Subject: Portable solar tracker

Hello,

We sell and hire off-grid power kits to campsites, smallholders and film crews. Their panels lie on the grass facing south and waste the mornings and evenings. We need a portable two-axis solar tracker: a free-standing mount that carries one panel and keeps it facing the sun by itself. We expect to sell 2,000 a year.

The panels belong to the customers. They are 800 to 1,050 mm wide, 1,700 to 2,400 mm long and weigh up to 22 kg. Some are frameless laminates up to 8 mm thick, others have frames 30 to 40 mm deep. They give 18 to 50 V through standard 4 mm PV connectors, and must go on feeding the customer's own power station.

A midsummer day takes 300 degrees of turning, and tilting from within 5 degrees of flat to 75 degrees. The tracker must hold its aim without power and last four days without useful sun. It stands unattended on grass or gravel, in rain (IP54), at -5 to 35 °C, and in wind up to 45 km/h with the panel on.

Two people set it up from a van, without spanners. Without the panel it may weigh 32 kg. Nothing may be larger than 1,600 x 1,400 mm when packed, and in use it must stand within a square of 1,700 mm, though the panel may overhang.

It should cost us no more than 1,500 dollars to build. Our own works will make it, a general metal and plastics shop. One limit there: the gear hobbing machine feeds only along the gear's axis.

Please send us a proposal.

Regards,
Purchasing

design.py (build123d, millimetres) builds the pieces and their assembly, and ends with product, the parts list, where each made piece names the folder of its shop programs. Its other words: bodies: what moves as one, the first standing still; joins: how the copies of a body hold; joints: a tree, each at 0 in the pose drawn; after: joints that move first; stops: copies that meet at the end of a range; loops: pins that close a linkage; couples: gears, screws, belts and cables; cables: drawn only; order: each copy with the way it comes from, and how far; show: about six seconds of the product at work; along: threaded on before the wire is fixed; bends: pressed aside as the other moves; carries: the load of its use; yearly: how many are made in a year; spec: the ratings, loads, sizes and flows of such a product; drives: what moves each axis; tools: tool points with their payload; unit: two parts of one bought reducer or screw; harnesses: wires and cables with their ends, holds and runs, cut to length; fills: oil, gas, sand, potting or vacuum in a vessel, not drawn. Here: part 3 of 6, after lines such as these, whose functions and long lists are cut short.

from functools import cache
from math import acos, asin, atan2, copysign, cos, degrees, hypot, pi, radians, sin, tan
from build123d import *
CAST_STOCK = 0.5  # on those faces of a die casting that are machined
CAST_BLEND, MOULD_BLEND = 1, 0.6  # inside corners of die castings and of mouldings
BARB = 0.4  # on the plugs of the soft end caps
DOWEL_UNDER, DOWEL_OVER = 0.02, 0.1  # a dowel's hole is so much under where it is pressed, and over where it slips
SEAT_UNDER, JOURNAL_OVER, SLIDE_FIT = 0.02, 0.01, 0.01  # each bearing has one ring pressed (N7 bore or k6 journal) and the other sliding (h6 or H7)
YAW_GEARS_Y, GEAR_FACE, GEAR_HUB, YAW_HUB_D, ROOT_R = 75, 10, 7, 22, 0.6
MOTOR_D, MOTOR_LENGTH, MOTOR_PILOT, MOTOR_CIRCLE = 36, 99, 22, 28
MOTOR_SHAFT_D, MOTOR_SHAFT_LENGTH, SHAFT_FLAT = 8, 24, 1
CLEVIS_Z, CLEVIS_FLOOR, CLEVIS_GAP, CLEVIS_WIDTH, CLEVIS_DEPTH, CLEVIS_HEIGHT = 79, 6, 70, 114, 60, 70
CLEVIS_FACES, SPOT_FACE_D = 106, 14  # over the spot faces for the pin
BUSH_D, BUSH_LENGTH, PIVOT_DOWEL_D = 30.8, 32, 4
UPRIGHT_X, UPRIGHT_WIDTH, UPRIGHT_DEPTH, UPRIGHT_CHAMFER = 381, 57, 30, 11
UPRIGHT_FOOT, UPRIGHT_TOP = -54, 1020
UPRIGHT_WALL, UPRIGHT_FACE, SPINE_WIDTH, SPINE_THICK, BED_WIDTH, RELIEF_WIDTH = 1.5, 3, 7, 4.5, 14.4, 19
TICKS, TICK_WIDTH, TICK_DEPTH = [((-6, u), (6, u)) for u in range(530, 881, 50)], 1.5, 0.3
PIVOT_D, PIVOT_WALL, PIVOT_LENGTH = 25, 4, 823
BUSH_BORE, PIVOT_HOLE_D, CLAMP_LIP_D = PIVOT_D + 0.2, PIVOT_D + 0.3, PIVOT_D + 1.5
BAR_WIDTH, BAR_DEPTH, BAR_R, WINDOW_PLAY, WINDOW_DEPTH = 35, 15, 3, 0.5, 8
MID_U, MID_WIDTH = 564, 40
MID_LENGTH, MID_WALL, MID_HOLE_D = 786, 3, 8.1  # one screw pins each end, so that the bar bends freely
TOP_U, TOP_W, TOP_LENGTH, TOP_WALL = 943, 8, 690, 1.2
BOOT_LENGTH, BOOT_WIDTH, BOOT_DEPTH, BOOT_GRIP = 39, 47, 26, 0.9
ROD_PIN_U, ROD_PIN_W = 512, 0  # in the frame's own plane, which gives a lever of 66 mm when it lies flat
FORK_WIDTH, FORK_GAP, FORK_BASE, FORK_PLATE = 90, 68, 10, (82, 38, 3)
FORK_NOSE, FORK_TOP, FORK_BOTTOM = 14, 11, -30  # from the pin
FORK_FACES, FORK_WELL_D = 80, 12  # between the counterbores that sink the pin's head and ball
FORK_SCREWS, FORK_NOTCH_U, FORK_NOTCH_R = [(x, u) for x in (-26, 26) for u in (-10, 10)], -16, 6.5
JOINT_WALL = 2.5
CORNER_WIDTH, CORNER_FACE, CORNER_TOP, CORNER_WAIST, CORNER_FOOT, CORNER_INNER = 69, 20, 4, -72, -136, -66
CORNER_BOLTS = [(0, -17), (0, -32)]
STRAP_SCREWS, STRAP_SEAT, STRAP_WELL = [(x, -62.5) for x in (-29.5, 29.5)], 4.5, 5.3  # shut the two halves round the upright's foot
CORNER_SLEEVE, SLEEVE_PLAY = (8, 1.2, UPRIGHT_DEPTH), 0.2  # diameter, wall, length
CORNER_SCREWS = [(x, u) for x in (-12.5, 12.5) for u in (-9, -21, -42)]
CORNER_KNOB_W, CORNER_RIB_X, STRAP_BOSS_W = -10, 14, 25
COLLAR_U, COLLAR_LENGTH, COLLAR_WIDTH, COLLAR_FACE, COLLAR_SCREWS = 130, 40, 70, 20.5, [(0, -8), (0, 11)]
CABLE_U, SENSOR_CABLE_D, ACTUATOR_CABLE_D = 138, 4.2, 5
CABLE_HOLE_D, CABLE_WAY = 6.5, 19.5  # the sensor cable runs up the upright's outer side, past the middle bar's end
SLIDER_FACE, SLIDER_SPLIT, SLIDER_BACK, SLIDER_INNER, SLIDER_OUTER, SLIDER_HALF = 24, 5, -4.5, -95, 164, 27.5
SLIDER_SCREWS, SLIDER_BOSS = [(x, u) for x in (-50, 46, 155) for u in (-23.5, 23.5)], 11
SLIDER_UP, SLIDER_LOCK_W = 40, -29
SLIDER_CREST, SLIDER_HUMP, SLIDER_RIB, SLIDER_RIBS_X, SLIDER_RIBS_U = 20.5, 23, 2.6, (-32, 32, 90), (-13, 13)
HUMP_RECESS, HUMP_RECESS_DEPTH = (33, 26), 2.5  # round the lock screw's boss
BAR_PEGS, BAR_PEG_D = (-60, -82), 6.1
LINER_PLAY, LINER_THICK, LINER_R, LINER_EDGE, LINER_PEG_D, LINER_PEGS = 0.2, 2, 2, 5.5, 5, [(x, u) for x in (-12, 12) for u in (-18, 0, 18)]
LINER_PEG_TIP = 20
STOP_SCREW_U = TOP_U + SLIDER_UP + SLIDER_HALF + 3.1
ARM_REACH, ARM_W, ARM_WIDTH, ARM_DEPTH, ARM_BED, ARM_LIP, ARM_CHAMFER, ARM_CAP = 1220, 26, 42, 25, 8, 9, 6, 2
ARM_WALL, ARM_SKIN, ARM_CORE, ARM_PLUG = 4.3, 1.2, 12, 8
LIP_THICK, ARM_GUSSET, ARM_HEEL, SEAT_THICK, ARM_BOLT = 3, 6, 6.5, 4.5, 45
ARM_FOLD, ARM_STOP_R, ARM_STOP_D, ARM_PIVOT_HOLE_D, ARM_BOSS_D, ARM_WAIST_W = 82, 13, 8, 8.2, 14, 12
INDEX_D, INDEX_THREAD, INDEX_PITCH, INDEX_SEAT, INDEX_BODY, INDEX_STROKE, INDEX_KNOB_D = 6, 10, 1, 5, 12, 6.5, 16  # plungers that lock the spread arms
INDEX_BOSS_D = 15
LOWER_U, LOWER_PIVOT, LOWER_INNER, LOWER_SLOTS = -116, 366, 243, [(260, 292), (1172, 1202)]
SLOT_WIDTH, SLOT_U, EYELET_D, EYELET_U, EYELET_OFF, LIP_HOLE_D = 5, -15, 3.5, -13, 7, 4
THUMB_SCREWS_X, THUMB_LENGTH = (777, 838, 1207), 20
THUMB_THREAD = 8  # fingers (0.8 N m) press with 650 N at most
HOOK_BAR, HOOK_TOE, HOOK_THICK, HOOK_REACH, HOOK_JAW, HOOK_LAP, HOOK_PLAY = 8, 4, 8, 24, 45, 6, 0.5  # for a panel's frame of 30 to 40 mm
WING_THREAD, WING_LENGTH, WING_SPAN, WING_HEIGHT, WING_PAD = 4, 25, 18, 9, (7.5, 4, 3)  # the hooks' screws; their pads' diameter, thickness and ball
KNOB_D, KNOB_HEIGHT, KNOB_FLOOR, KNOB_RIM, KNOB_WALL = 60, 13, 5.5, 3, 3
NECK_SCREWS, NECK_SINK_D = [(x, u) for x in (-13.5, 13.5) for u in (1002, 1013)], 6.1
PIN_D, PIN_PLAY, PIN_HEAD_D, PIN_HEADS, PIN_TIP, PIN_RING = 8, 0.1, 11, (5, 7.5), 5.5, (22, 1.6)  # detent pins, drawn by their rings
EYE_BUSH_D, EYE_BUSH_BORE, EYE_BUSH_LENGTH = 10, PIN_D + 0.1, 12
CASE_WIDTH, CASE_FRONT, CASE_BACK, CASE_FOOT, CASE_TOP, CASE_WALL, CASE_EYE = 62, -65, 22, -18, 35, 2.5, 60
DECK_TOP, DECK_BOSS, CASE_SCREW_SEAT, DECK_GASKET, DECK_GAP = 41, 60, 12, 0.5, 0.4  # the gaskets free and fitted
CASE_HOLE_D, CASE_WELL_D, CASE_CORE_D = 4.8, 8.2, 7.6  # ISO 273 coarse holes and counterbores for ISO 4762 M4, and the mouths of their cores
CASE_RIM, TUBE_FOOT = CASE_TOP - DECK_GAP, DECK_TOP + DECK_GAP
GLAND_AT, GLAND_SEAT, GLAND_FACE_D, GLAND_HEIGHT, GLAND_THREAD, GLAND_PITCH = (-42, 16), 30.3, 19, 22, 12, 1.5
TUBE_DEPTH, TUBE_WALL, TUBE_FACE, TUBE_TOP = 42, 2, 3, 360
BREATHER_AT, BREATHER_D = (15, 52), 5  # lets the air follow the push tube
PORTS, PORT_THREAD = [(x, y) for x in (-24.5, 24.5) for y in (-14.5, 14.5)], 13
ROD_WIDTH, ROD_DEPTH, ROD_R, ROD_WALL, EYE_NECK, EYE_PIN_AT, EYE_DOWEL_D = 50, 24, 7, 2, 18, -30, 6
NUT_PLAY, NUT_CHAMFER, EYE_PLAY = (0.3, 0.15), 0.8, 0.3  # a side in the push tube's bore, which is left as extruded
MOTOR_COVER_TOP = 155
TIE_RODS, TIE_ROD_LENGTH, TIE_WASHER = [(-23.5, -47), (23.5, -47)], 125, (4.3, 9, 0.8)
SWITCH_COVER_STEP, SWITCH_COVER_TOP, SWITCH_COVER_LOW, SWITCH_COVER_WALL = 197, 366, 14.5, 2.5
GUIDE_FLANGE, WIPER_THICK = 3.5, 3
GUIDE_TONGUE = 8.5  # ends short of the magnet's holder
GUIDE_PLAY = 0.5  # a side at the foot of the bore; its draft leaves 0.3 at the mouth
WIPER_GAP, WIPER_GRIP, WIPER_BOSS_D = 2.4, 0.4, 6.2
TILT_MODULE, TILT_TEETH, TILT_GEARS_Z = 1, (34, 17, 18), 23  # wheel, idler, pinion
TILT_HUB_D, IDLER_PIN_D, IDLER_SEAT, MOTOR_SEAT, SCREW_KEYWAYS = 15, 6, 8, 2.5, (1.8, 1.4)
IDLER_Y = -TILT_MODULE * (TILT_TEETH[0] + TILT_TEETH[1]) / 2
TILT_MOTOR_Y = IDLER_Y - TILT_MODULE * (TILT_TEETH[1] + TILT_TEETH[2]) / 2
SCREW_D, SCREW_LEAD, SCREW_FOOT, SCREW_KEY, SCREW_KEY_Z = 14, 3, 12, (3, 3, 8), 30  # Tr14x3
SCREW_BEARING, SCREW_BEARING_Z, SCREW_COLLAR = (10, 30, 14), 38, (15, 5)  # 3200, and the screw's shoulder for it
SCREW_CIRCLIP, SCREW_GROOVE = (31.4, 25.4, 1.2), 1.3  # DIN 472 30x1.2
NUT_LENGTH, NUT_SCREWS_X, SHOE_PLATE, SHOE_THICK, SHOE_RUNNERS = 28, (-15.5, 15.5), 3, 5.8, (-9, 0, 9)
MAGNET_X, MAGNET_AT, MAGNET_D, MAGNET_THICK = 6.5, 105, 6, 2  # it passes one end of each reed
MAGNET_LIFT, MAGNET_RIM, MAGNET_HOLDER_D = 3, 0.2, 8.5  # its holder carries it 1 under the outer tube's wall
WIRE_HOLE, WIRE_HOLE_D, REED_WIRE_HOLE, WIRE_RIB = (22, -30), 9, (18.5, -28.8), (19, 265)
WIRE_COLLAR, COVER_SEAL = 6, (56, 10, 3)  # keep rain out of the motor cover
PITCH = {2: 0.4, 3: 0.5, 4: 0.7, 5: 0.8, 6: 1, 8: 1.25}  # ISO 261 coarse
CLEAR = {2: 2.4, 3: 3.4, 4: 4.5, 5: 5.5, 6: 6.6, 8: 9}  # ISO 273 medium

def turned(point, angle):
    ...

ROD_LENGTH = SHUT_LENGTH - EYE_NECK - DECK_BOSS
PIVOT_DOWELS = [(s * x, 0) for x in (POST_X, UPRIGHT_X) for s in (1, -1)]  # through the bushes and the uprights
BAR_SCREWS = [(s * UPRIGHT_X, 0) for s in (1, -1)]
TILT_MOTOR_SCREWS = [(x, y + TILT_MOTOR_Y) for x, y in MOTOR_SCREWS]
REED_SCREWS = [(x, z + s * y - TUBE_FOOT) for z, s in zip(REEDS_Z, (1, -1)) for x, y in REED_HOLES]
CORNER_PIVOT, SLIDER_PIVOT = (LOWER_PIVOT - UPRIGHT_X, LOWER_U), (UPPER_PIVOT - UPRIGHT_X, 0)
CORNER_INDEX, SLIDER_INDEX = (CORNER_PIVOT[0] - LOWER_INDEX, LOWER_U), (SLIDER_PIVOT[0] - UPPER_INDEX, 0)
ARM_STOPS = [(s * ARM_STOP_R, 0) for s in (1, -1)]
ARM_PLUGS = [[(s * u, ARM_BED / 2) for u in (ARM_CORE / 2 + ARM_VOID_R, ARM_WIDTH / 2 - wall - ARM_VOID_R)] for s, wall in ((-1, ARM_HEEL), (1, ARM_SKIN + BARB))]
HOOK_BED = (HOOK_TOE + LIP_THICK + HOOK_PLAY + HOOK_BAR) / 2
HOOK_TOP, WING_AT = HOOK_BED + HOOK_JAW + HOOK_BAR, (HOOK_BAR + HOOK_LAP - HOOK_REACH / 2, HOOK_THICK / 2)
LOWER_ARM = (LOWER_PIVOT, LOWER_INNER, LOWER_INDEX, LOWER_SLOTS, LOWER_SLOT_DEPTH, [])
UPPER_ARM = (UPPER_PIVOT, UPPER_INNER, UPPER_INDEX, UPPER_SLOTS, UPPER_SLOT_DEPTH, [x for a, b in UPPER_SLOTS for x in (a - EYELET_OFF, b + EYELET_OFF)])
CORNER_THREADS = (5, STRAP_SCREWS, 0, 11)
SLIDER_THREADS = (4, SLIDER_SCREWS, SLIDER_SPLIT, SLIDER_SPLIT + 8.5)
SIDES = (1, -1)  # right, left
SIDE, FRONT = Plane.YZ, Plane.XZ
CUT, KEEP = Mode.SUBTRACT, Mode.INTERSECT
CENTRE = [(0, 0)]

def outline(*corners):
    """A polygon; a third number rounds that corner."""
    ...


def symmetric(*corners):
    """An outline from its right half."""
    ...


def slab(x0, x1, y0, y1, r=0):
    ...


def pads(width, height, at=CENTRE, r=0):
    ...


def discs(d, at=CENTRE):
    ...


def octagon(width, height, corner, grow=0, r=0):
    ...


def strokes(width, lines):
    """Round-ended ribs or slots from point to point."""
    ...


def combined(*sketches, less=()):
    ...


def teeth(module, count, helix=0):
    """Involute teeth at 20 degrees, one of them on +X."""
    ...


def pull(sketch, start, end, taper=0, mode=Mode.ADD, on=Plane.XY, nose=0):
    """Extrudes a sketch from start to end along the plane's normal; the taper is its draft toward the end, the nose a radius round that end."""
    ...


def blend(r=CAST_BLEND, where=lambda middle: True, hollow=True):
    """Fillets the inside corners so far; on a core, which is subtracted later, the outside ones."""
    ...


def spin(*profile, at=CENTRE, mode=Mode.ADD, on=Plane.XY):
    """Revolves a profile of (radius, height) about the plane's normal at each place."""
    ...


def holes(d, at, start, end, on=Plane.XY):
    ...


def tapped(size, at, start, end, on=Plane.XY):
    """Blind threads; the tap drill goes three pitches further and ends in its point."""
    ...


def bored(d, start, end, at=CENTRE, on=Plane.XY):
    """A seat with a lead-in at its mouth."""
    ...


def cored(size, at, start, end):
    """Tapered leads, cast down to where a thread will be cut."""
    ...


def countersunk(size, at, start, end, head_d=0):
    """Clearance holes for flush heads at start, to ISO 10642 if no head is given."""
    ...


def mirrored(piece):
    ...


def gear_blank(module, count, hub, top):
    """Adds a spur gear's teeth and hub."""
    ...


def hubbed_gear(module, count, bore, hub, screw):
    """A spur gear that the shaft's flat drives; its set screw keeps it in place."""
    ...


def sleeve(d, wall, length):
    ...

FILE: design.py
# ================================================================ tilt actuator
def case_plan(inset=0, back=CASE_BACK):
    x = CASE_WIDTH / 2 - inset
    return symmetric((x - 11 + 0.6 * inset, CASE_FRONT + inset, 5 - inset), (x, CASE_FRONT + 11 + 0.4 * inset, 5 - inset), (x, back - inset, 5 - inset))


def case_bosses():
    return pads(19.5, 19.5, [(x + copysign(3.2, x), y + copysign(2.9, y)) for x, y in PORTS], 6.5)


def case_body(inset):
    with BuildPart() as p:
        pull(case_plan(inset), CASE_RIM, CASE_FOOT - 1, 1.25 if inset else 1)
        pull(outline((-75, 5 + 1.1 * inset), (-30, CASE_FOOT + inset, 30), (30, CASE_FOOT + inset), (30, CASE_TOP), (-75, CASE_TOP)), -40, 40, mode=KEEP, on=SIDE)
    return p.part


def eye_core(d, reach, side):
    """One of two tapered pins that core an eye from its ends."""
    with BuildPart() as p:
        spin((0, 0), (d / 2 - 0.3 - reach * tan(radians(1.75)), 0), (d / 2 - 0.3, side * reach), (d / 2 + 1, side * (reach + 40)), (0, side * (reach + 40)), on=SIDE)
    return p.part


def gear_case_casting():
    idler = [(0, IDLER_Y)]
    with BuildPart() as room:
        add(case_body(CASE_WALL))
        pull(symmetric((8, CASE_FOOT), (7.3, 7.5, 7)), -40, 40, mode=CUT, on=SIDE)  # the eye runs across the floor
        pull(case_bosses(), CASE_FOOT, CASE_TOP, 1.25, CUT)
        pull(pads(18, 30, [(s * 28.5, 0) for s in SIDES]), CASE_FOOT, 4, 1.5, CUT)
        spin((0, CASE_FOOT), (11, CASE_FOOT), (6.3, CASE_FOOT + 8, 3), (5.4, TILT_GEARS_Z - 0.2), (0, TILT_GEARS_Z - 0.2), at=idler, mode=CUT)
        pull(pads(12, 18, [(CASE_WIDTH / 2 - 1, GLAND_AT[0])], 2), CASE_FOOT, GLAND_AT[1] + 9, 1.25, CUT)
        blend(0.8, lambda middle: middle.Z < CASE_RIM - 0.01, hollow=False)
    with BuildPart() as p:
        add(case_body(0))
        add([room.part, *(eye_core(EYE_BUSH_D, CASE_WIDTH / 2, s) for s in SIDES)], mode=CUT)
        pull(pads(CASE_EYE - 8, 9, r=2), CASE_FOOT, -7.5, 3, CUT, nose=CAST_BLEND)  # cored under the eye and the idler
        pull(discs(7.5, idler), CASE_FOOT, 9, 2, CUT, nose=CAST_BLEND)
        cored(IDLER_PIN_D, idler, TILT_GEARS_Z, TILT_GEARS_Z - IDLER_SEAT + 2)
        pull(discs(CASE_CORE_D, PORTS), CASE_FOOT, CASE_SCREW_SEAT - CAST_STOCK, 1.25, CUT)
        pull(discs(CLEAR[4], PORTS), CASE_SCREW_SEAT - CAST_STOCK, CASE_TOP, -1.25, CUT)
    return p.part


def make_gear_case():
    with BuildPart() as p:
        add(gear_case_casting())
        holes(CASE_WELL_D, PORTS, CASE_FOOT, CASE_SCREW_SEAT)
        holes(CASE_HOLE_D, PORTS, CASE_SCREW_SEAT, CASE_TOP)
        holes(EYE_BUSH_D, CENTRE, -40, 40, SIDE)
        for s in SIDES:
            holes(SPOT_FACE_D, CENTRE, s * CASE_EYE / 2, s * 40, SIDE)
        r, floor = (IDLER_PIN_D + DOWEL_OVER) / 2, TILT_GEARS_Z - IDLER_SEAT
        spin((0, TILT_GEARS_Z), (r, TILT_GEARS_Z), (r, floor), (0, floor - 0.6 * r), at=[(0, IDLER_Y)], mode=CUT)
        holes(GLAND_THREAD, [GLAND_AT], 20, 40, SIDE)
        holes(GLAND_FACE_D, [GLAND_AT], GLAND_SEAT, 40, SIDE)
    return p.part


def bearing_plate_casting():
    seat, shoulder = SCREW_BEARING[1] / 2 - CAST_STOCK, SCREW_BEARING_Z + CAST_STOCK
    with BuildPart() as p:
        pull(case_plan(), CASE_TOP, DECK_TOP, 1.5)
        pull(discs(TUBE_DEPTH - 2 * TUBE_FACE - 0.3), DECK_TOP, DECK_BOSS, 1)
        pull(discs(11, [(0, IDLER_Y)]), CASE_TOP, TILT_GEARS_Z + GEAR_FACE + 0.2, 3)
        blend(0.8)
        spin((0, CASE_TOP), (seat - 2.1, CASE_TOP), (seat - 1.9, shoulder), (seat - 0.3, shoulder, 0.8), (seat + 0.2, DECK_BOSS), (0, DECK_BOSS), mode=CUT)
        pull(discs(MOTOR_SHAFT_D + 2, [(0, TILT_MOTOR_Y)]), CASE_TOP, DECK_TOP, -4, CUT)
    return p.part


def make_bearing_plate():
    """Shuts the gear case and carries motor, thrust bearing and tube."""
    top = SCREW_BEARING_Z + SCREW_BEARING[2]
    with BuildPart() as p:
        add(bearing_plate_casting())
        bored(SCREW_BEARING[1] - SEAT_UNDER, DECK_BOSS, SCREW_BEARING_Z)
        holes(SCREW_CIRCLIP[0], CENTRE, top, top + SCREW_GROOVE)
        holes(MOTOR_PILOT + DOWEL_OVER, [(0, TILT_MOTOR_Y)], DECK_TOP - MOTOR_SEAT, DECK_TOP)
        countersunk(3, TILT_MOTOR_SCREWS, CASE_TOP, DECK_TOP)
        holes(IDLER_PIN_D - DOWEL_UNDER, [(0, IDLER_Y)], TILT_GEARS_Z, DECK_TOP)
        holes(CLEAR[4], PORTS, CASE_TOP, DECK_TOP)
        holes(4, TIE_RODS, CASE_TOP, DECK_TOP)
        holes(WIRE_HOLE_D, [WIRE_HOLE], CASE_TOP, DECK_TOP)
    return p.part


def make_case_gasket():
    """Between gear case and bearing plate, drawn at its free thickness"""
    room = combined(case_plan(3.5), less=[case_bosses()])
    with BuildPart() as p:
        pull(combined(case_plan(), less=[room, discs(CLEAR[4], PORTS)]), 0, DECK_GASKET)
    return p.part


def make_deck_gasket():
    """Under the tube and the motor cover, drawn at its free thickness"""
    openings = [discs(TUBE_DEPTH - 2 * TUBE_FACE + 1.2), discs(MOTOR_D + 1, [(0, TILT_MOTOR_Y)]), discs(WIRE_HOLE_D + 2.4, [WIRE_HOLE]), strokes(7, [((0, TILT_MOTOR_Y), WIRE_HOLE)])]
    with BuildPart() as p:
        pull(combined(case_plan(), less=[*openings, discs(CLEAR[4], PORTS + TIE_RODS)]), 0, DECK_GASKET)
    return p.part


def make_tilt_pinion():
    return hubbed_gear(TILT_MODULE, TILT_TEETH[2], MOTOR_SHAFT_D, TILT_HUB_D, 3)


def make_tilt_idler():
    with BuildPart() as p:
        pull(teeth(TILT_MODULE, TILT_TEETH[1]), 0, GEAR_FACE)
        holes(IDLER_PIN_D + 0.05, CENTRE, 0, GEAR_FACE)
    return p.part


def make_tilt_gear():
    top, bore = SCREW_BEARING_Z - TILT_GEARS_Z, SCREW_BEARING[0]
    with BuildPart() as p:
        gear_blank(TILT_MODULE, TILT_TEETH[0], TILT_HUB_D, top)
        holes(bore, CENTRE, 0, top)
        pull(slab(0, bore / 2 + SCREW_KEYWAYS[1], -SCREW_KEY[0] / 2, SCREW_KEY[0] / 2), 0, top, mode=CUT)
    return p.part


def rod_section(grow=0):
    return pads(ROD_WIDTH + 2 * grow, ROD_DEPTH + 2 * grow, r=ROD_R + grow)


def actuator_profile():
    """A screw port in each corner; the broad faces are thick enough for the end switches' threads."""
    corners = pads(12, 12, [(x + copysign(2.4, x), y + copysign(2.4, y)) for x, y in PORTS], 3.6)
    bore = combined(pads(CASE_WIDTH - 2 * TUBE_WALL, TUBE_DEPTH - 2 * TUBE_FACE), less=[corners])
    return combined(pads(CASE_WIDTH, TUBE_DEPTH, r=5), less=[bore, discs(4 - PITCH[4], PORTS)])


def make_actuator_tube():
    length = TUBE_TOP - TUBE_FOOT
    with BuildPart() as p:
        pull(actuator_profile(), 0, length)
        holes(4, PORTS, 0, PORT_THREAD)
        holes(4, PORTS, length, length - PORT_THREAD)
        holes(BREATHER_D, [(BREATHER_AT[0], BREATHER_AT[1] - TUBE_FOOT)], 0, -30, FRONT)
        holes(3, REED_SCREWS, 0, 30, FRONT)
    return p.part

def make_push_tube():
    with BuildPart() as p:
        pull(combined(rod_section(), less=[rod_section(-ROD_WALL)]), 0, ROD_LENGTH)
        holes(4 + DOWEL_OVER, [(x, NUT_LENGTH / 2) for x in NUT_SCREWS_X], -20, 20, FRONT)
        holes(MAGNET_D + DOWEL_OVER, [(MAGNET_X, MAGNET_AT)], 0, 20, FRONT)
        holes(EYE_DOWEL_D, [(0, ROD_LENGTH + EYE_NECK + EYE_PIN_AT)], -30, 30, SIDE)
    return p.part


def make_magnet_holder():
    """Bonded into the push tube's wall up to its shoulder; the rim stands over the magnet"""
    top = MAGNET_LIFT + MAGNET_THICK + MAGNET_RIM
    with BuildPart() as p:
        pull(discs(MAGNET_HOLDER_D), 0, top, 1)
        pull(discs(MAGNET_D), 0, MAGNET_RIM - ROD_WALL, 1)
        pull(discs(MAGNET_D + DOWEL_OVER), MAGNET_LIFT, top, -0.6, CUT)
        pull(discs(MAGNET_D - 2.4), MAGNET_RIM - ROD_WALL, MAGNET_LIFT - 1.5, 1, CUT, nose=MOULD_BLEND)
    return p.part


def make_shoe():
    """Guides the push tube's foot between the screw ports, on three runners"""
    with BuildPart() as p:
        pull(pads(41.4, NUT_LENGTH, r=2), 0, SHOE_PLATE, 0.75)
        pull(pads(2.2, NUT_LENGTH - 2.5, [(x, 0) for x in SHOE_RUNNERS], 1), SHOE_PLATE, SHOE_THICK, 1.5)
        blend(0.8)
        countersunk(4, [(x, 0) for x in NUT_SCREWS_X], SHOE_PLATE, 0)
    return p.part


def make_rod_guide():
    with BuildPart() as p:
        pull(pads(CASE_WIDTH, TUBE_DEPTH, r=5), 0, GUIDE_FLANGE, 2)
        pull(pads(34, 4.4, [(0, s * (ROD_DEPTH / 2 + 1)) for s in SIDES], 1), 0, -GUIDE_TONGUE, 0.6)
        pull(pads(2, 4, [(x, s * (TUBE_DEPTH / 2 - TUBE_FACE - 2.05)) for x in (-13, 0, 13) for s in SIDES], 0.9), 0, -GUIDE_TONGUE, 0.6)
        pull(pads(4.4, 10, [(s * (ROD_WIDTH / 2 + 0.5), 0) for s in SIDES], 1), 0, -GUIDE_TONGUE, 0.6)
        pull(pads(3, 2, [(s * (CASE_WIDTH / 2 - TUBE_WALL - 1.55), 0) for s in SIDES], 0.9), 0, -GUIDE_TONGUE, 0.6)
        pull(rod_section(GUIDE_PLAY), -GUIDE_TONGUE, GUIDE_FLANGE, 0.6, CUT)
        pull(discs(WIPER_BOSS_D, PORTS), GUIDE_FLANGE, GUIDE_FLANGE + WIPER_GAP, 1)  # the screws seat on these, and squeeze the wiper by a fifth
        blend(0.8)
        pull(actuator_profile(), 0, -GUIDE_TONGUE, mode=CUT)
        holes(4.2, PORTS, 0, GUIDE_FLANGE + WIPER_GAP)
    return p.part


def make_wiper():
    with BuildPart() as p:
        pull(combined(pads(CASE_WIDTH - 1, TUBE_DEPTH - 0.5, r=5), less=[rod_section(-WIPER_GRIP), discs(WIPER_BOSS_D, PORTS)]), 0, WIPER_THICK)
    return p.part


def rod_eye_casting():
    """The origin is on the pin; the cones locate it between the fork's cheeks."""
    r, end, half = ROD_DEPTH / 2 - EYE_NECK * tan(radians(2)), FORK_GAP / 2 - 0.3, ROD_WIDTH / 2
    barrel = [(r, half - ROD_R), (r - 0.2, half), (6, end), (0, end)]
    with BuildPart() as ribs:  # centre the spigot in the tube
        pull(rod_section(-ROD_WALL - EYE_PLAY), -EYE_NECK, EYE_PIN_AT - 10, 1)
        pull(combined(pads(4, ROD_DEPTH, [(x, 0) for x in (-14, 0, 14)]), pads(ROD_WIDTH, 10)), -EYE_NECK, EYE_PIN_AT - 10, 2, KEEP)
    with BuildPart() as p:
        pull(rod_section(), -EYE_NECK, 0, 2)
        spin(*[(r, -x) for r, x in reversed(barrel)], *barrel, on=SIDE)
        pull(rod_section(-ROD_WALL - 0.8), -EYE_NECK, EYE_PIN_AT - 10, 1.25)
        blend(0.8, lambda middle: abs(middle.Z + EYE_NECK) < 0.01)
        add(ribs.part)
        pull(pads(17, 14, [(s * 9.5, 0) for s in SIDES], 3), EYE_PIN_AT - 10, -6.5, 1.25, CUT, nose=CAST_BLEND)
        add([eye_core(PIN_D, FORK_GAP / 2, s) for s in SIDES], mode=CUT)
    return p.part


def make_rod_eye():
    with BuildPart() as p:
        add(rod_eye_casting())
        holes(PIN_D, CENTRE, -40, 40, SIDE)
        holes(EYE_DOWEL_D, [(0, EYE_PIN_AT)], -30, 30, SIDE)
    return p.part


def make_motor_cover():
    """The end switches' leads leave through a raised collar under the switch cover."""
    height, back, wall = MOTOR_COVER_TOP - TUBE_FOOT, -TUBE_DEPTH / 2 - 0.2, 2
    with BuildPart() as p:
        pull(case_plan(0, back), 0, height, 1)
        fillet(p.edges().group_by(Axis.Z)[-1], 1.2)
        pull(pads(11, 7, [REED_WIRE_HOLE], 3), height, height + WIRE_COLLAR, 1)
        blend(MOULD_BLEND)
        pull(case_plan(wall, back), 0, height - 2.5, 1, CUT, nose=MOULD_BLEND)
        holes(CLEAR[4], TIE_RODS, height - 3, height)
        pull(pads(8, 4, [REED_WIRE_HOLE], 1.5), height - 3, height + WIRE_COLLAR, 1, CUT)
    return p.part


def make_cover_seal():
    """Closed-cell strip, drawn at its free thickness; it shuts the slot between tube and motor cover under the switch cover"""
    with BuildPart() as p:
        pull(pads(*COVER_SEAL[:2], r=1), 0, COVER_SEAL[2])
    return p.part


def switch_cover_body(inset):
    length, step, half = SWITCH_COVER_TOP - MOTOR_COVER_TOP, SWITCH_COVER_STEP - MOTOR_COVER_TOP, CASE_WIDTH / 2 - 3 - inset
    with BuildPart() as p:
        pull(symmetric((half, -inset), (half, length - 7 - inset, 13 - inset)), 0, 20, 2)
        with BuildSketch(FRONT):  # a crowned face with rounded shoulders
            with BuildLine():
                Polyline((half + 0.1, 9), (half + 0.1, 0), (-half - 0.1, 0), (-half - 0.1, 9))
                EllipticalCenterArc((0, 9), half + 0.1, 9 - inset, start_angle=0, arc_size=180)
            make_face()
        extrude(amount=length, both=True, mode=KEEP)
        pull(outline((-5, SWITCH_COVER_LOW - inset), (step + inset, SWITCH_COVER_LOW - inset, 1 + inset), (step + inset + 2, 22), (-5, 22)), -40, 40, mode=CUT, on=SIDE)
    return p.part


def make_switch_cover():
    """Bedded in sealant on the tube's face and on the motor cover, over the two end switches; a notched rib holds the upper one's leads."""
    x, y = WIRE_RIB[0], WIRE_RIB[1] - MOTOR_COVER_TOP
    with BuildPart() as room:
        add(switch_cover_body(SWITCH_COVER_WALL))
        pull(slab(x - 5, x + 10, y - 0.75, y + 0.75), 16, 0, 0.6, CUT)
        pull(Pos(x, 0) * symmetric((1.7, 0), (1.5, 3.1, 1.4)), -y - 2, 2 - y, on=FRONT)
    with BuildPart() as p:
        add(switch_cover_body(0))
        add(room.part, mode=CUT)
        blend(MOULD_BLEND)
    return p.part


def eye_bush_outside():
    seat, flange = EYE_BUSH_D / 2 + 0.03, (CLEVIS_GAP - CASE_EYE) / 2 - 0.2
    return [(seat - 0.3, -EYE_BUSH_LENGTH), (seat, 1 - EYE_BUSH_LENGTH), (seat, 0), (6.5, 0), (6.5, flange)]


def make_eye_bush():
    """Pressed into the gear case; its flange centres the case between the clevis lugs."""
    outside = eye_bush_outside()
    with BuildPart() as p:
        spin((EYE_BUSH_BORE / 2, outside[0][1]), *outside, (EYE_BUSH_BORE / 2, outside[-1][1]))
    return p.part


# ================================================================ frame
def upright_section(grow=0, r=0):
    return octagon(UPRIGHT_WIDTH, UPRIGHT_DEPTH, UPRIGHT_CHAMFER, grow, r)


def upright_bed():
    """Half an upright, with draft, as a half shell closes on it."""
    x, z = UPRIGHT_WIDTH / 2 + 0.2, UPRIGHT_DEPTH / 2
    return symmetric((x + 0.2, 0), (x, z - UPRIGHT_CHAMFER, MOULD_BLEND), (x - UPRIGHT_CHAMFER, z, MOULD_BLEND))


def upright_bore(grow=0, r=0):
    """The face takes the M3 threads and is thicker than the other walls"""
    inset, more = UPRIGHT_WALL - grow, UPRIGHT_FACE - UPRIGHT_WALL
    x, y, c = UPRIGHT_WIDTH / 2 - inset, UPRIGHT_DEPTH / 2 - inset, UPRIGHT_CHAMFER - inset * (2 - 2**0.5)
    return symmetric((x - c, -y, r), (x, c - y, r), (x, y - c, r), (x - c + more, y - more, r))


def upright_relief(grow=0):
    """Between the threads the face is as thin as the other walls"""
    x = RELIEF_WIDTH / 2 + grow
    return slab(-x, x, 0, UPRIGHT_DEPTH / 2 - UPRIGHT_WALL + grow, 0.8)


def upright_room():
    """A spine behind each face takes the M4 threads; two ribs on the back one carry the middle bar."""
    half, bed = UPRIGHT_DEPTH / 2, BED_WIDTH / 2
    back = symmetric((bed, -half), (bed, -BAR_DEPTH / 2, 0.4), (bed - 1.8, -BAR_DEPTH / 2, 0.4), (bed - 1.8, SPINE_THICK - half, 0.8))
    return combined(upright_bore(), upright_relief(), less=[back, slab(-SPINE_WIDTH / 2, SPINE_WIDTH / 2, half - SPINE_THICK, half, 0.8)])


def upright_profile():
    return combined(upright_section(), less=[upright_room()])


def bar_section(grow=0, at=CENTRE, width=BAR_WIDTH):
    return pads(width + 2 * grow, BAR_DEPTH + 2 * grow, at, max(BAR_R + grow, 0))


def mid_section(grow=0, at=CENTRE):
    return bar_section(grow, at, MID_WIDTH)


@cache
def upright():
    """What both uprights share, as on the right."""
    half, side = UPRIGHT_DEPTH / 2, UPRIGHT_WIDTH / 2
    with BuildPart() as p:
        pull(upright_profile(), -UPRIGHT_TOP, -UPRIGHT_FOOT, on=FRONT)
        holes(PIVOT_HOLE_D, CENTRE, -side, side, SIDE)
        holes(PIVOT_DOWEL_D + DOWEL_OVER, CENTRE, -half, half)
        pull(mid_section(WINDOW_PLAY, [(MID_U, 0)]), -side, WINDOW_DEPTH - side, mode=CUT, on=SIDE)
        holes(MID_HOLE_D, [(0, MID_U)], -half, 0)
        holes(CORNER_SLEEVE[0] + SLEEVE_PLAY, CORNER_BOLTS, -half, half)
        holes(3, CORNER_SCREWS, 0, half)
        holes(4, [(x, COLLAR_U + u) for x, u in COLLAR_SCREWS], -half, half)
        holes(4, [(0, STOP_SCREW_U)], -half, 0)
        pull(strokes(TICK_WIDTH, TICKS), half, half - TICK_DEPTH, mode=CUT)
    return p.part


def make_upright_right():
    with BuildPart() as p:
        add(upright())
        holes(CABLE_HOLE_D, [(CABLE_U, 0)], -40, -20, SIDE)
        countersunk(3, NECK_SCREWS, UPRIGHT_DEPTH / 2, 0, NECK_SINK_D)
    return p.part


def make_upright_left():
    return mirrored(upright())


def make_upright_cap():
    with BuildPart() as p:
        pull(upright_section(), 0, 1.2)
        pull(upright_section(), 1.2, 3, 15)
        pull(upright_bore(), 0, -12, 0.6)
        for z in (-3, -7):  # two ring barbs
            pull(upright_bore(BARB), z, z - 2.5, 14)
        pull(upright_bore(-2, 2), -12, 0, 1, CUT, nose=MOULD_BLEND)
        pull(combined(slab(-11, 11, -20, 0), pads(SPINE_WIDTH + 2, 40)), -12, 0, 1, CUT)
    return p.part


def make_pivot_tube():
    with BuildPart() as p:
        pull(combined(discs(PIVOT_D), less=[discs(PIVOT_D - 2 * PIVOT_WALL)]), -PIVOT_LENGTH / 2, PIVOT_LENGTH / 2, on=SIDE)
        holes(PIVOT_DOWEL_D - DOWEL_UNDER, PIVOT_DOWELS, -PIVOT_D, PIVOT_D)
    return p.part


def make_pivot_bush():
    r, bore, half = BUSH_D / 2, BUSH_BORE / 2, BUSH_LENGTH / 2
    with BuildPart() as p:
        spin((bore, -half), (r - 0.5, -half), (r, 0.5 - half), (r, half - 0.5), (r - 0.5, half), (bore, half))
        holes(PIVOT_DOWEL_D, CENTRE, -BUSH_D, BUSH_D, SIDE)
    return p.part


def make_middle_bar():
    """Quenched and tempered tube like the pivot's (yield 750 MPa): at its current limit the actuator bends it with 445 MPa."""
    with BuildPart() as p:
        pull(combined(mid_section(), less=[mid_section(-MID_WALL)]), -MID_LENGTH / 2, MID_LENGTH / 2, on=SIDE)
        holes(CLEAR[5], FORK_SCREWS, -BAR_DEPTH, BAR_DEPTH)
        holes(8, BAR_SCREWS, -BAR_DEPTH, BAR_DEPTH)
    return p.part


def make_corner_sleeve():
    """Stands in the upright, so that the through bolt cannot crush it"""
    return sleeve(*CORNER_SLEEVE)


def make_top_bar():
    with BuildPart() as p:
        pull(combined(bar_section(), less=[bar_section(-TOP_WALL)]), -TOP_LENGTH / 2, TOP_LENGTH / 2, on=SIDE)
        holes(BAR_PEG_D, [(s * (UPRIGHT_X + x), 0) for s in SIDES for x in BAR_PEGS], -BAR_DEPTH, 0)
    return p.part


def make_bar_boot():
    """Rubber sleeve that covers the bar's window in the upright, and the carriage's lower buffer."""
    with BuildPart() as p:
        pull(pads(BOOT_WIDTH, BOOT_DEPTH, r=6), 10, BOOT_LENGTH)
        pull(pads(BOOT_WIDTH, BOOT_DEPTH, r=6), 10, 4, 33)
        pull(mid_section(2), 0, 8)
        pull(mid_section(-BOOT_GRIP), 0, BOOT_LENGTH, mode=CUT)  # stretched by a twentieth
    return p.part


def fork_profile():
    """Its step bears on the middle bar's edge, so that the screws take none of the thrust."""
    seat, half, u = -BAR_DEPTH / 2, MID_WIDTH / 2, ROD_PIN_U - MID_U
    top, bottom, nose = ROD_PIN_W + FORK_TOP, ROD_PIN_W + FORK_BOTTOM, u - FORK_NOSE
    return outline((half, seat, 0.5), (-half, seat, 2), (-half, top, 2), (nose, top, 8), (nose, bottom, 8), (u + 2, bottom, 8), (FORK_NOTCH_U + 2, seat - FORK_BASE, 1), (half, seat - FORK_BASE, 2))


def make_fork():
    """A length of extrusion, milled out between its cheeks."""
    with BuildPart() as p:
        pull(fork_profile(), -FORK_WIDTH / 2, FORK_WIDTH / 2, on=SIDE)
        pull(slab(-FORK_GAP / 2, FORK_GAP / 2, -90, FORK_NOTCH_U, FORK_NOTCH_R), 20, -40, mode=CUT)
        holes(5, FORK_SCREWS, 0, -40)
        holes(PIN_D, [(ROD_PIN_U - MID_U, ROD_PIN_W)], -FORK_WIDTH, FORK_WIDTH, SIDE)
        for s in SIDES:
            holes(FORK_WELL_D, [(ROD_PIN_U - MID_U, ROD_PIN_W)], s * FORK_FACES / 2, s * FORK_WIDTH, SIDE)
    return p.part


def make_fork_plate():
    with BuildPart() as p:
        pull(pads(*FORK_PLATE[:2], r=2), 0, FORK_PLATE[2])
        holes(CLEAR[5], FORK_SCREWS, 0, FORK_PLATE[2])
    return p.part


def arm_seat(pivot, index, turn, foot):
    """Cores the bosses for an arm's pivot and its plunger from both ends, and the two arcs whose ends stop the arm's pins."""
    floor = ARM_W - SEAT_THICK
    for d, place, mouth in ((ARM_PIVOT_HOLE_D, pivot, foot), (INDEX_THREAD - INDEX_PITCH, index, INDEX_SEAT)):
        r = d / 2 - 0.25
        spin((0, mouth), (r, mouth), (r - (ARM_WAIST_W - foot + 8) * tan(radians(1.5)), ARM_WAIST_W), (r, ARM_W), (0, ARM_W), at=[place], mode=CUT)
    with BuildSketch() as arc:
        with BuildLine(mode=Mode.PRIVATE) as track:
            CenterArc(pivot, ARM_STOP_R, turn * 0.3, turn * (ARM_FOLD - 0.6))
        SlotArc(track.edge(), ARM_STOP_D + 0.2)
    pull(combined(arc.sketch, arc.sketch.rotate(Axis(pivot, (0, 0, 1)), 180)), floor, ARM_W, -2, CUT)


def arm_bridge(pivot, turn, reach):
    """The line of a rib through an arm's pivot, between its two arcs."""
    x, u = turned((reach, 0), turn * (90 + ARM_FOLD / 2))
    return [(pivot[0] + s * x, pivot[1] + s * u) for s in SIDES]


def corner_plan(inset, foot=None):
    x = CORNER_WIDTH / 2 - inset
    if foot:
        return slab(-x, x, foot + inset, CORNER_TOP - inset, 4 - inset)
    return outline((x, CORNER_TOP - inset, 4 - inset), (-x, CORNER_TOP - inset, 4 - inset), (-x, CORNER_WAIST - inset, 2 + inset), (CORNER_INNER + inset, CORNER_WAIST - inset, 6 - inset),
                   (CORNER_INNER + inset, CORNER_FOOT + inset, 6 - inset), (x, CORNER_FOOT + inset, 28 - inset))


def corner_beds():
    """Where the upright and the pivot tube lie in a half shell."""
    with BuildPart() as p:
        pull(discs(PIVOT_D), -CORNER_WIDTH, CORNER_WIDTH, on=SIDE)
        pull(slab(-CORNER_WIDTH / 2 - 5, PIVOT_LENGTH / 2 - UPRIGHT_X + 1.3, -20, 20), 0, PIVOT_D, 2, KEEP)
        blend(0.8, lambda middle: middle.X > 0 and middle.Z > 1, hollow=False)
        pull(upright_bed(), -30, 1 - UPRIGHT_FOOT, on=FRONT)
        pull(slab(-50, 50, UPRIGHT_FOOT - 0.5, 50), 0, CORNER_FACE, 2, KEEP)
    return p.part


def corner_half(foot=None):
    """A ribbed half shell that closes on the upright and the pivot tube, before their beds are cut."""
    half, r, x = CORNER_WIDTH / 2, PIVOT_D / 2 + 4, CORNER_WIDTH / 2 - JOINT_WALL
    spine = 11 if foot else 16
    pockets = [slab(s * spine, s * x, *bay, 2) for s in SIDES for bay in ((-47, -34.5), (-32, -18))] + [slab(s * spine, s * (x - 2), -15.5, 0, 2) for s in SIDES]
    boss, (sx, su) = STRAP_WELL + 2 if foot else 4.5, STRAP_SCREWS[1]
    end = [(sx - boss, foot + JOINT_WALL, 2)] if foot else [(x, CORNER_WAIST, 2), (x, su - boss, 2), (sx - boss, su - boss, 4)]
    last = symmetric(*end, (sx - boss, su + boss, 4), (x, su + boss, 2), (x, -50, 2))
    with BuildPart() as saddles:
        pull(combined(discs(2 * r), slab(-r, 2, 0, CORNER_FACE - 2)), -half, half, on=SIDE)
        pull(pads(CORNER_WIDTH - 0.4, 40), 0, CORNER_FACE, 1.5, KEEP)
        pull(slab(-22, 22, CORNER_TOP - 2, 30), CORNER_FACE, 0, 2, CUT)
    with BuildPart() as p:
        pull(corner_plan(0, foot), 0, CORNER_FACE, 1.5, nose=1.5)
        add(saddles.part)
        pull(combined(*pockets, last), 0, CORNER_FACE - JOINT_WALL, 2, CUT, nose=CAST_BLEND)
    return p.part


def corner_seat(inset):
    """The raised pad on which the arm turns."""
    return slab(CORNER_INNER + 3 + inset, 22 - inset, LOWER_U - 16 + inset, LOWER_U + 22 - inset, 12 - inset)


def corner_casting():
    pivot, index, rim = CORNER_PIVOT, CORNER_INDEX, -18

    def skirt(inset):
        x = CORNER_WIDTH / 2 - inset
        return outline((x, CORNER_WAIST - inset, 5 - inset), (CORNER_INNER + inset, CORNER_WAIST - inset, 6 - inset), (CORNER_INNER + inset, CORNER_FOOT + inset, 6 - inset), (x, CORNER_FOOT + inset, 28 - inset))

    with BuildPart() as room:  # round the clamp knob and the plunger
        pull(skirt(JOINT_WALL + rim * tan(radians(1.5))), rim - 3, CORNER_FACE - JOINT_WALL, 1.5)
        pull(corner_seat(JOINT_WALL), CORNER_FACE - JOINT_WALL, ARM_W - SEAT_THICK, 10)
        pull(discs(ARM_BOSS_D, [pivot]), CORNER_KNOB_W, ARM_W, -1.25, CUT)
        pull(discs(INDEX_BOSS_D, [index]), INDEX_SEAT, ARM_W, -1.5, CUT)
        pull(strokes(3.8, [arm_bridge(pivot, 1, 60), ((CORNER_RIB_X, CORNER_FOOT), (CORNER_RIB_X, CORNER_WAIST))]), ARM_W, CORNER_KNOB_W + 3, 1.5, CUT)
        blend(where=lambda middle: middle.Z > rim, hollow=False)
    with BuildPart() as p:
        add(corner_half())
        pull(skirt(0), 0, rim, 1)
        pull(corner_seat(0), CORNER_FACE, ARM_W, 10)
        blend(0.6, lambda middle: middle.Z > CORNER_FACE - 0.1)
        add([room.part, corner_beds()], mode=CUT)
        arm_seat(pivot, index, 1, CORNER_KNOB_W)
        pull(discs(3.8, STRAP_SCREWS), 0, CORNER_THREADS[3] + 2.5, 2, CUT, nose=0.8)
    return p.part


@cache
def make_corner_right():
    with BuildPart() as p:
        add(corner_casting())
        holes(ARM_PIVOT_HOLE_D, [CORNER_PIVOT], CORNER_KNOB_W, ARM_W)
        holes(INDEX_THREAD, [CORNER_INDEX], INDEX_SEAT, ARM_W)
        tapped(*CORNER_THREADS)
        countersunk(5, CORNER_BOLTS, CORNER_FACE, 0)
        countersunk(3, CORNER_SCREWS, CORNER_FACE, 0)
    return p.part


def make_corner_left():
    return mirrored(make_corner_right())


def strap_wells():
    """Room for the heads of the two screws at a strap's foot"""
    with BuildPart() as p:
        pull(pads(20, 20, [(x + copysign(10 - STRAP_WELL, x), u + STRAP_WELL - 10) for x, u in STRAP_SCREWS], 4), CORNER_FACE, STRAP_SEAT, 1.5, nose=0.6)
    return p.part


def strap_casting():
    """The back half of a corner, built face up"""
    with BuildPart() as p:
        add(corner_half(CORNER_WAIST + 1))
        pull(discs(9.5, CORNER_BOLTS), CORNER_FACE, STRAP_BOSS_W, 3)
        blend(where=lambda middle: middle.Z > CORNER_FACE - 0.1)
        add(corner_beds(), mode=CUT)
        cored(5, CORNER_BOLTS, STRAP_BOSS_W, CORNER_FACE - 2)
        add(strap_wells(), mode=CUT)
        pull(discs(CLEAR[5], STRAP_SCREWS), STRAP_SEAT, 0, -4, CUT)
    return p.part


@cache
def make_strap_left():
    with BuildPart() as p:
        add(strap_casting())
        holes(5, CORNER_BOLTS, 0, STRAP_BOSS_W)
    return p.part


def make_strap_right():
    return mirrored(make_strap_left())


def make_collar_half():
    """Two make a collar; on the right they grip the sensor cable where it enters the upright."""

    def section(inset):
        return symmetric((COLLAR_WIDTH / 2 - inset, 0), (COLLAR_WIDTH / 2 - 0.2 - inset, 4.5 - 0.4 * inset), (18.5 - 0.4 * inset, COLLAR_FACE - inset))

    with BuildPart() as room:
        pull(section(JOINT_WALL), -30, 30, on=FRONT)
        pull(pads(90, COLLAR_LENGTH - 2 * JOINT_WALL), 0, 25, 1.5, KEEP)
        pull(discs(8.4, COLLAR_SCREWS), COLLAR_FACE, 10, 1, CUT)
        blend(0.8, lambda middle: middle.Z > 0.1, hollow=False)
    with BuildPart() as p:
        pull(section(0), -30, 30, on=FRONT)
        pull(pads(90, COLLAR_LENGTH), 0, 25, 1.5, KEEP)
        add(room.part, mode=CUT)
        pull(upright_bed(), -30, 30, mode=CUT, on=FRONT)
        holes(SENSOR_CABLE_D, [(CABLE_U - COLLAR_U, 0)], -40, 40, SIDE)
        countersunk(4, COLLAR_SCREWS, COLLAR_FACE, 0)
    return p.part


def slider_plan(inset):
    y = SLIDER_HALF - inset
    bar = outline((SLIDER_INNER + inset, -y, 4 - inset), (46, -y), (SLIDER_OUTER - inset, 2 - y, 6 - inset), (SLIDER_OUTER - inset, y - 2, 6 - inset), (46, y), (SLIDER_INNER + inset, y, 4 - inset))
    return combined(bar, discs(KNOB_D - 2 * inset, [SLIDER_PIVOT]))  # a round swelling carries on the knob's outline


def slider_seat(inset):
    return slab(56 + inset, SLIDER_OUTER - 5 - inset, inset - 21, 21 - inset, 18 - inset)


def slider_beds():
    """The socket for the top bar and the way for the upright with its liners, both widening toward the split."""
    grow = LINER_PLAY + LINER_THICK
    x, u, flank = UPRIGHT_WIDTH / 2 + grow, BAR_WIDTH / 2, BAR_DEPTH / 2 - BAR_R
    with BuildPart() as p:
        pull(combined(upright_section(grow, LINER_R), symmetric((x, 1 - SLIDER_SPLIT), (x + 0.3, SLIDER_SPLIT))), -40, 40, on=FRONT)
        socket = combined(bar_section(0, [(0, TOP_W)]), symmetric((u, TOP_W - flank), (u + 0.2, SLIDER_SPLIT), (u, TOP_W + flank)))
        pull(socket, SLIDER_INNER - 5, TOP_LENGTH / 2 - UPRIGHT_X + 0.5, on=SIDE)
    return p.part


def slider_half(face, swelling, way_width, index_d):
    """A ribbed half shell from the split to that face, left solid over that width for the upright's way."""
    way = 1 if face > SLIDER_SPLIT else -1
    floor, over = face - way * JOINT_WALL, SLIDER_SPLIT - 2 * way
    reach = SLIDER_RIBS_X[2 if way > 0 else 1]
    ribs = combined(pads(SLIDER_RIB, 2 * SLIDER_HALF, [(x, 0) for x in (SLIDER_SCREWS[0][0], *SLIDER_RIBS_X)]), pads(way_width, 2 * SLIDER_HALF),
                    *[slab(SLIDER_RIBS_X[0], reach, u - SLIDER_RIB / 2, u + SLIDER_RIB / 2) for u in SLIDER_RIBS_U], *[strokes(SLIDER_RIB, [arm_bridge(SLIDER_PIVOT, -1, 36)])] * (way > 0))
    hoops = list(zip(SLIDER_SCREWS[:2], SLIDER_SCREWS[2:4]))  # lead the arm's moment round the upright, from screw to screw
    bosses = combined(discs(ARM_BOSS_D, [SLIDER_PIVOT]), discs(index_d, [SLIDER_INDEX]),
                      strokes(SLIDER_BOSS - 3, hoops + [(place, (SLIDER_OUTER, place[1])) for place in SLIDER_SCREWS[-2:]]))
    with BuildPart() as room:
        pull(combined(slider_plan(JOINT_WALL), less=[ribs, bosses]), over, floor, 2.5)
        blend(where=lambda middle: abs(middle.Z - over) > 0.1, hollow=False)
    with BuildPart() as p:
        pull(combined(slider_plan(0), discs(SLIDER_BOSS, SLIDER_SCREWS)), SLIDER_SPLIT, face, 1.5)
        add(swelling)
        blend(0.8)
        blend(1.2, lambda middle: abs(middle.Y) > SLIDER_HALF - 3 and abs(middle.Z - SLIDER_SPLIT) > 1, hollow=False)
        add(room.part, mode=CUT)
    return p.part


def slider_casting():
    with BuildPart() as pad:  # the arm turns on it
        pull(slider_seat(0), SLIDER_FACE, ARM_W, 10)
    with BuildPart() as p:
        add(slider_half(SLIDER_FACE, pad.part, 40, INDEX_BOSS_D))
        add(slider_beds(), mode=CUT)
        arm_seat(SLIDER_PIVOT, SLIDER_INDEX, -1, SLIDER_SPLIT)
        cored(*SLIDER_THREADS)
    return p.part


@cache
def make_slider_right():
    with BuildPart() as p:
        add(slider_casting())
        holes(LINER_PEG_D, LINER_PEGS, SLIDER_SPLIT, SLIDER_FACE)
        holes(ARM_PIVOT_HOLE_D, [SLIDER_PIVOT], SLIDER_SPLIT, ARM_W)
        holes(INDEX_THREAD, [SLIDER_INDEX], INDEX_SEAT, ARM_W)
        tapped(*SLIDER_THREADS)
    return p.part


def make_slider_left():
    return mirrored(make_slider_right())


def slider_back_casting():
    floor, pegs = SLIDER_BACK + JOINT_WALL, [(x, 0) for x in BAR_PEGS]
    with BuildPart() as hump:
        pull(symmetric((SLIDER_CREST, -SLIDER_HUMP, 4), (SLIDER_CREST + SLIDER_HUMP, 0)), -40, 40, on=FRONT)
        pull(pads(90, 2 * SLIDER_HALF), SLIDER_SPLIT, -25, 1.5, KEEP)
        pull(pads(*HUMP_RECESS, r=3), -SLIDER_HUMP, HUMP_RECESS_DEPTH - SLIDER_HUMP, 10, CUT)
        pull(discs(13), HUMP_RECESS_DEPTH - SLIDER_HUMP, SLIDER_LOCK_W, 2)
    with BuildPart() as p:
        add(slider_half(SLIDER_BACK, hump.part, 64, INDEX_KNOB_D + 6))
        add(slider_beds(), mode=CUT)
        pull(discs(BAR_PEG_D - 0.1, pegs), floor, 4.5, 1.5)  # they hold the top bar
        blend(where=lambda middle: abs(middle.Z - floor) < 0.01)
        cored(8, CENTRE, SLIDER_LOCK_W, -UPRIGHT_DEPTH / 2)
        for d, places in ((ARM_PIVOT_HOLE_D - 1.6, [SLIDER_PIVOT]), (INDEX_KNOB_D + 1, [SLIDER_INDEX]), (CLEAR[4], SLIDER_SCREWS)):
            pull(discs(d, places), SLIDER_BACK, SLIDER_SPLIT, -3, CUT)
    return p.part


def make_slider_back():
    with BuildPart() as p:
        add(slider_back_casting())
        holes(LINER_PEG_D, LINER_PEGS, -SLIDER_HUMP, 0)
        holes(8, CENTRE, SLIDER_LOCK_W, 0)
        holes(ARM_PIVOT_HOLE_D, [SLIDER_PIVOT], SLIDER_BACK, SLIDER_SPLIT)
    return p.part


def make_liner():
    """Shut in between slider and upright, and carried along by its hollow pegs, whose root radii are sunk below the seat."""
    bed, r, tip = UPRIGHT_DEPTH / 2 + LINER_PLAY, LINER_PEG_D / 2 - 0.05, LINER_PEG_TIP
    seat = bed + LINER_THICK
    with BuildPart() as p:
        pull(combined(upright_section(LINER_PLAY + LINER_THICK, LINER_R), less=[upright_section(LINER_PLAY, 1)]), -30, 30, on=FRONT)
        pull(pads(UPRIGHT_WIDTH + 1, 2 * SLIDER_HALF - 2), LINER_EDGE, 20, 1, KEEP)
        holes(2 * r + 5, LINER_PEGS, bed + 1, seat)
        spin((0, bed + 1), (r + 2.5, bed + 1), (r + 2.5, seat), (r + 1.2, seat - 0.5, 1), (r, seat - 0.5, MOULD_BLEND), (r - 0.04, tip, 0.5), (0, tip), at=LINER_PEGS)
        pull(discs(LINER_PEG_D - 2.6, LINER_PEGS), bed, tip - 1.5, 1, CUT, nose=0.8)
        holes(10, CENTRE, 0, 20)
    return p.part


def arm_section():
    """A channel that opens toward +y. The thumb screws' pads press a laminate of up to 9 mm against its lip, or else the hooks that hold a framed panel."""
    half, c, wall, lip = ARM_WIDTH / 2, ARM_CHAMFER, ARM_WALL - ARM_WIDTH / 2, ARM_DEPTH - LIP_THICK
    return outline((c - half, 0), (half, 0, 0.5), (half, ARM_BED, 1), (wall, ARM_BED, 2), (wall, lip - ARM_GUSSET, 4), (wall + ARM_GUSSET, lip, 6),
                   (ARM_LIP, lip, 0.5), (ARM_LIP, ARM_DEPTH, 0.5), (c - half, ARM_DEPTH), (-half, ARM_DEPTH - c), (-half, c))


def arm_voids(grow=0):
    """On both sides of the solid core that takes the threads; the web stands on a solid heel"""
    low, high, core, side = ARM_SKIN - grow, ARM_BED - ARM_SKIN + grow, ARM_CORE / 2 - grow, ARM_WIDTH / 2 - ARM_SKIN + grow
    return combined(slab(core, side, low, high, 0.8), strokes(high - low, ARM_PLUGS[:1]))


def arm_profile():
    return combined(arm_section(), less=[arm_voids()])


def arm_layout(pivot, inner, index, slots, depth, eyelets):
    """From the pivot: the two ends, the plunger's hole, the thumb screws, the slots for the panel's straps, their depth, and the eyelets."""
    return ((inner + ARM_CAP - pivot, ARM_REACH - ARM_CAP - pivot), [(-index, 0)], [(x - pivot, 0) for x in THUMB_SCREWS_X],
            [((a + SLOT_WIDTH / 2 - pivot, SLOT_U), (b - SLOT_WIDTH / 2 - pivot, SLOT_U)) for a, b in slots], depth, [(x - pivot, EYELET_U) for x in eyelets])

def arm(sizes):
    """As the lower right one lies."""
    ends, index, thumbs, slots, depth, eyelets = arm_layout(*sizes)
    with BuildPart() as p:
        pull(arm_profile(), *ends, on=SIDE)
        holes(8, CENTRE, 0, ARM_BED)
        holes(ARM_STOP_D, ARM_STOPS, 0, ARM_BED)
        holes(INDEX_D + DOWEL_OVER, index, 0, ARM_BED)
        holes(THUMB_THREAD, thumbs, 0, ARM_BED)
        holes(LIP_HOLE_D, thumbs, ARM_DEPTH - LIP_THICK, ARM_DEPTH)
        pull(strokes(SLOT_WIDTH, slots), ARM_DEPTH, ARM_DEPTH - depth, mode=CUT)
        if eyelets:
            holes(EYELET_D, eyelets, ARM_DEPTH, ARM_DEPTH - depth)
    return p.part


@cache
def make_lower_arm_right():
    return arm(LOWER_ARM)


def make_lower_arm_left():
    return mirrored(make_lower_arm_right())


@cache
def make_upper_arm_left():
    """Placed half a turn round, so that its channel looks down."""
    return arm(UPPER_ARM)


def make_upper_arm_right():
    return mirrored(make_upper_arm_left())


@cache
def make_arm_cap_right():
    """Two hollow oval plugs with ring barbs are pressed into the arm's voids."""
    d = ARM_BED - 2 * ARM_SKIN
    with BuildPart() as p:
        pull(arm_section(), 0, ARM_CAP, 1, on=SIDE)
        pull(strokes(d, ARM_PLUGS), 0, -ARM_PLUG, 0.7, on=SIDE, nose=0.5)
        blend(MOULD_BLEND)
        pull(combined(arm_section(), less=[arm_voids(0.1)]), 0, -1, -3, CUT, SIDE)
        for x in (-2.5, -5):
            pull(strokes(d + 2 * BARB, ARM_PLUGS), x, x - 2, 15, on=SIDE)
        pull(strokes(d - 3, ARM_PLUGS), -ARM_PLUG, 0, 1, CUT, SIDE, nose=MOULD_BLEND)
    return p.part


def make_arm_cap_left():
    return mirrored(make_arm_cap_right())


def hook_blank():
    """A C, from the middle of its foot: the panel's frame lies on the foot against the spine, and the jaw stands over it."""
    side, bed, top = HOOK_REACH / 2, HOOK_BED, HOOK_TOP
    spine, toe, jaw = HOOK_BAR - side, HOOK_TOE - side, WING_AT[0] + WING_THREAD + 0.5
    with BuildPart() as p:
        pull(outline((toe, -bed, 1), (side, -bed, 2), (side, bed, 1), (spine, bed, 1.5), (spine, top - HOOK_BAR, 1.5), (jaw, top - HOOK_BAR, 1), (jaw, top, 1), (-side, top, 5),
                     (-side, bed - HOOK_BAR, 2), (toe, bed - HOOK_BAR, 1)), 0, HOOK_THICK)
    return p.part
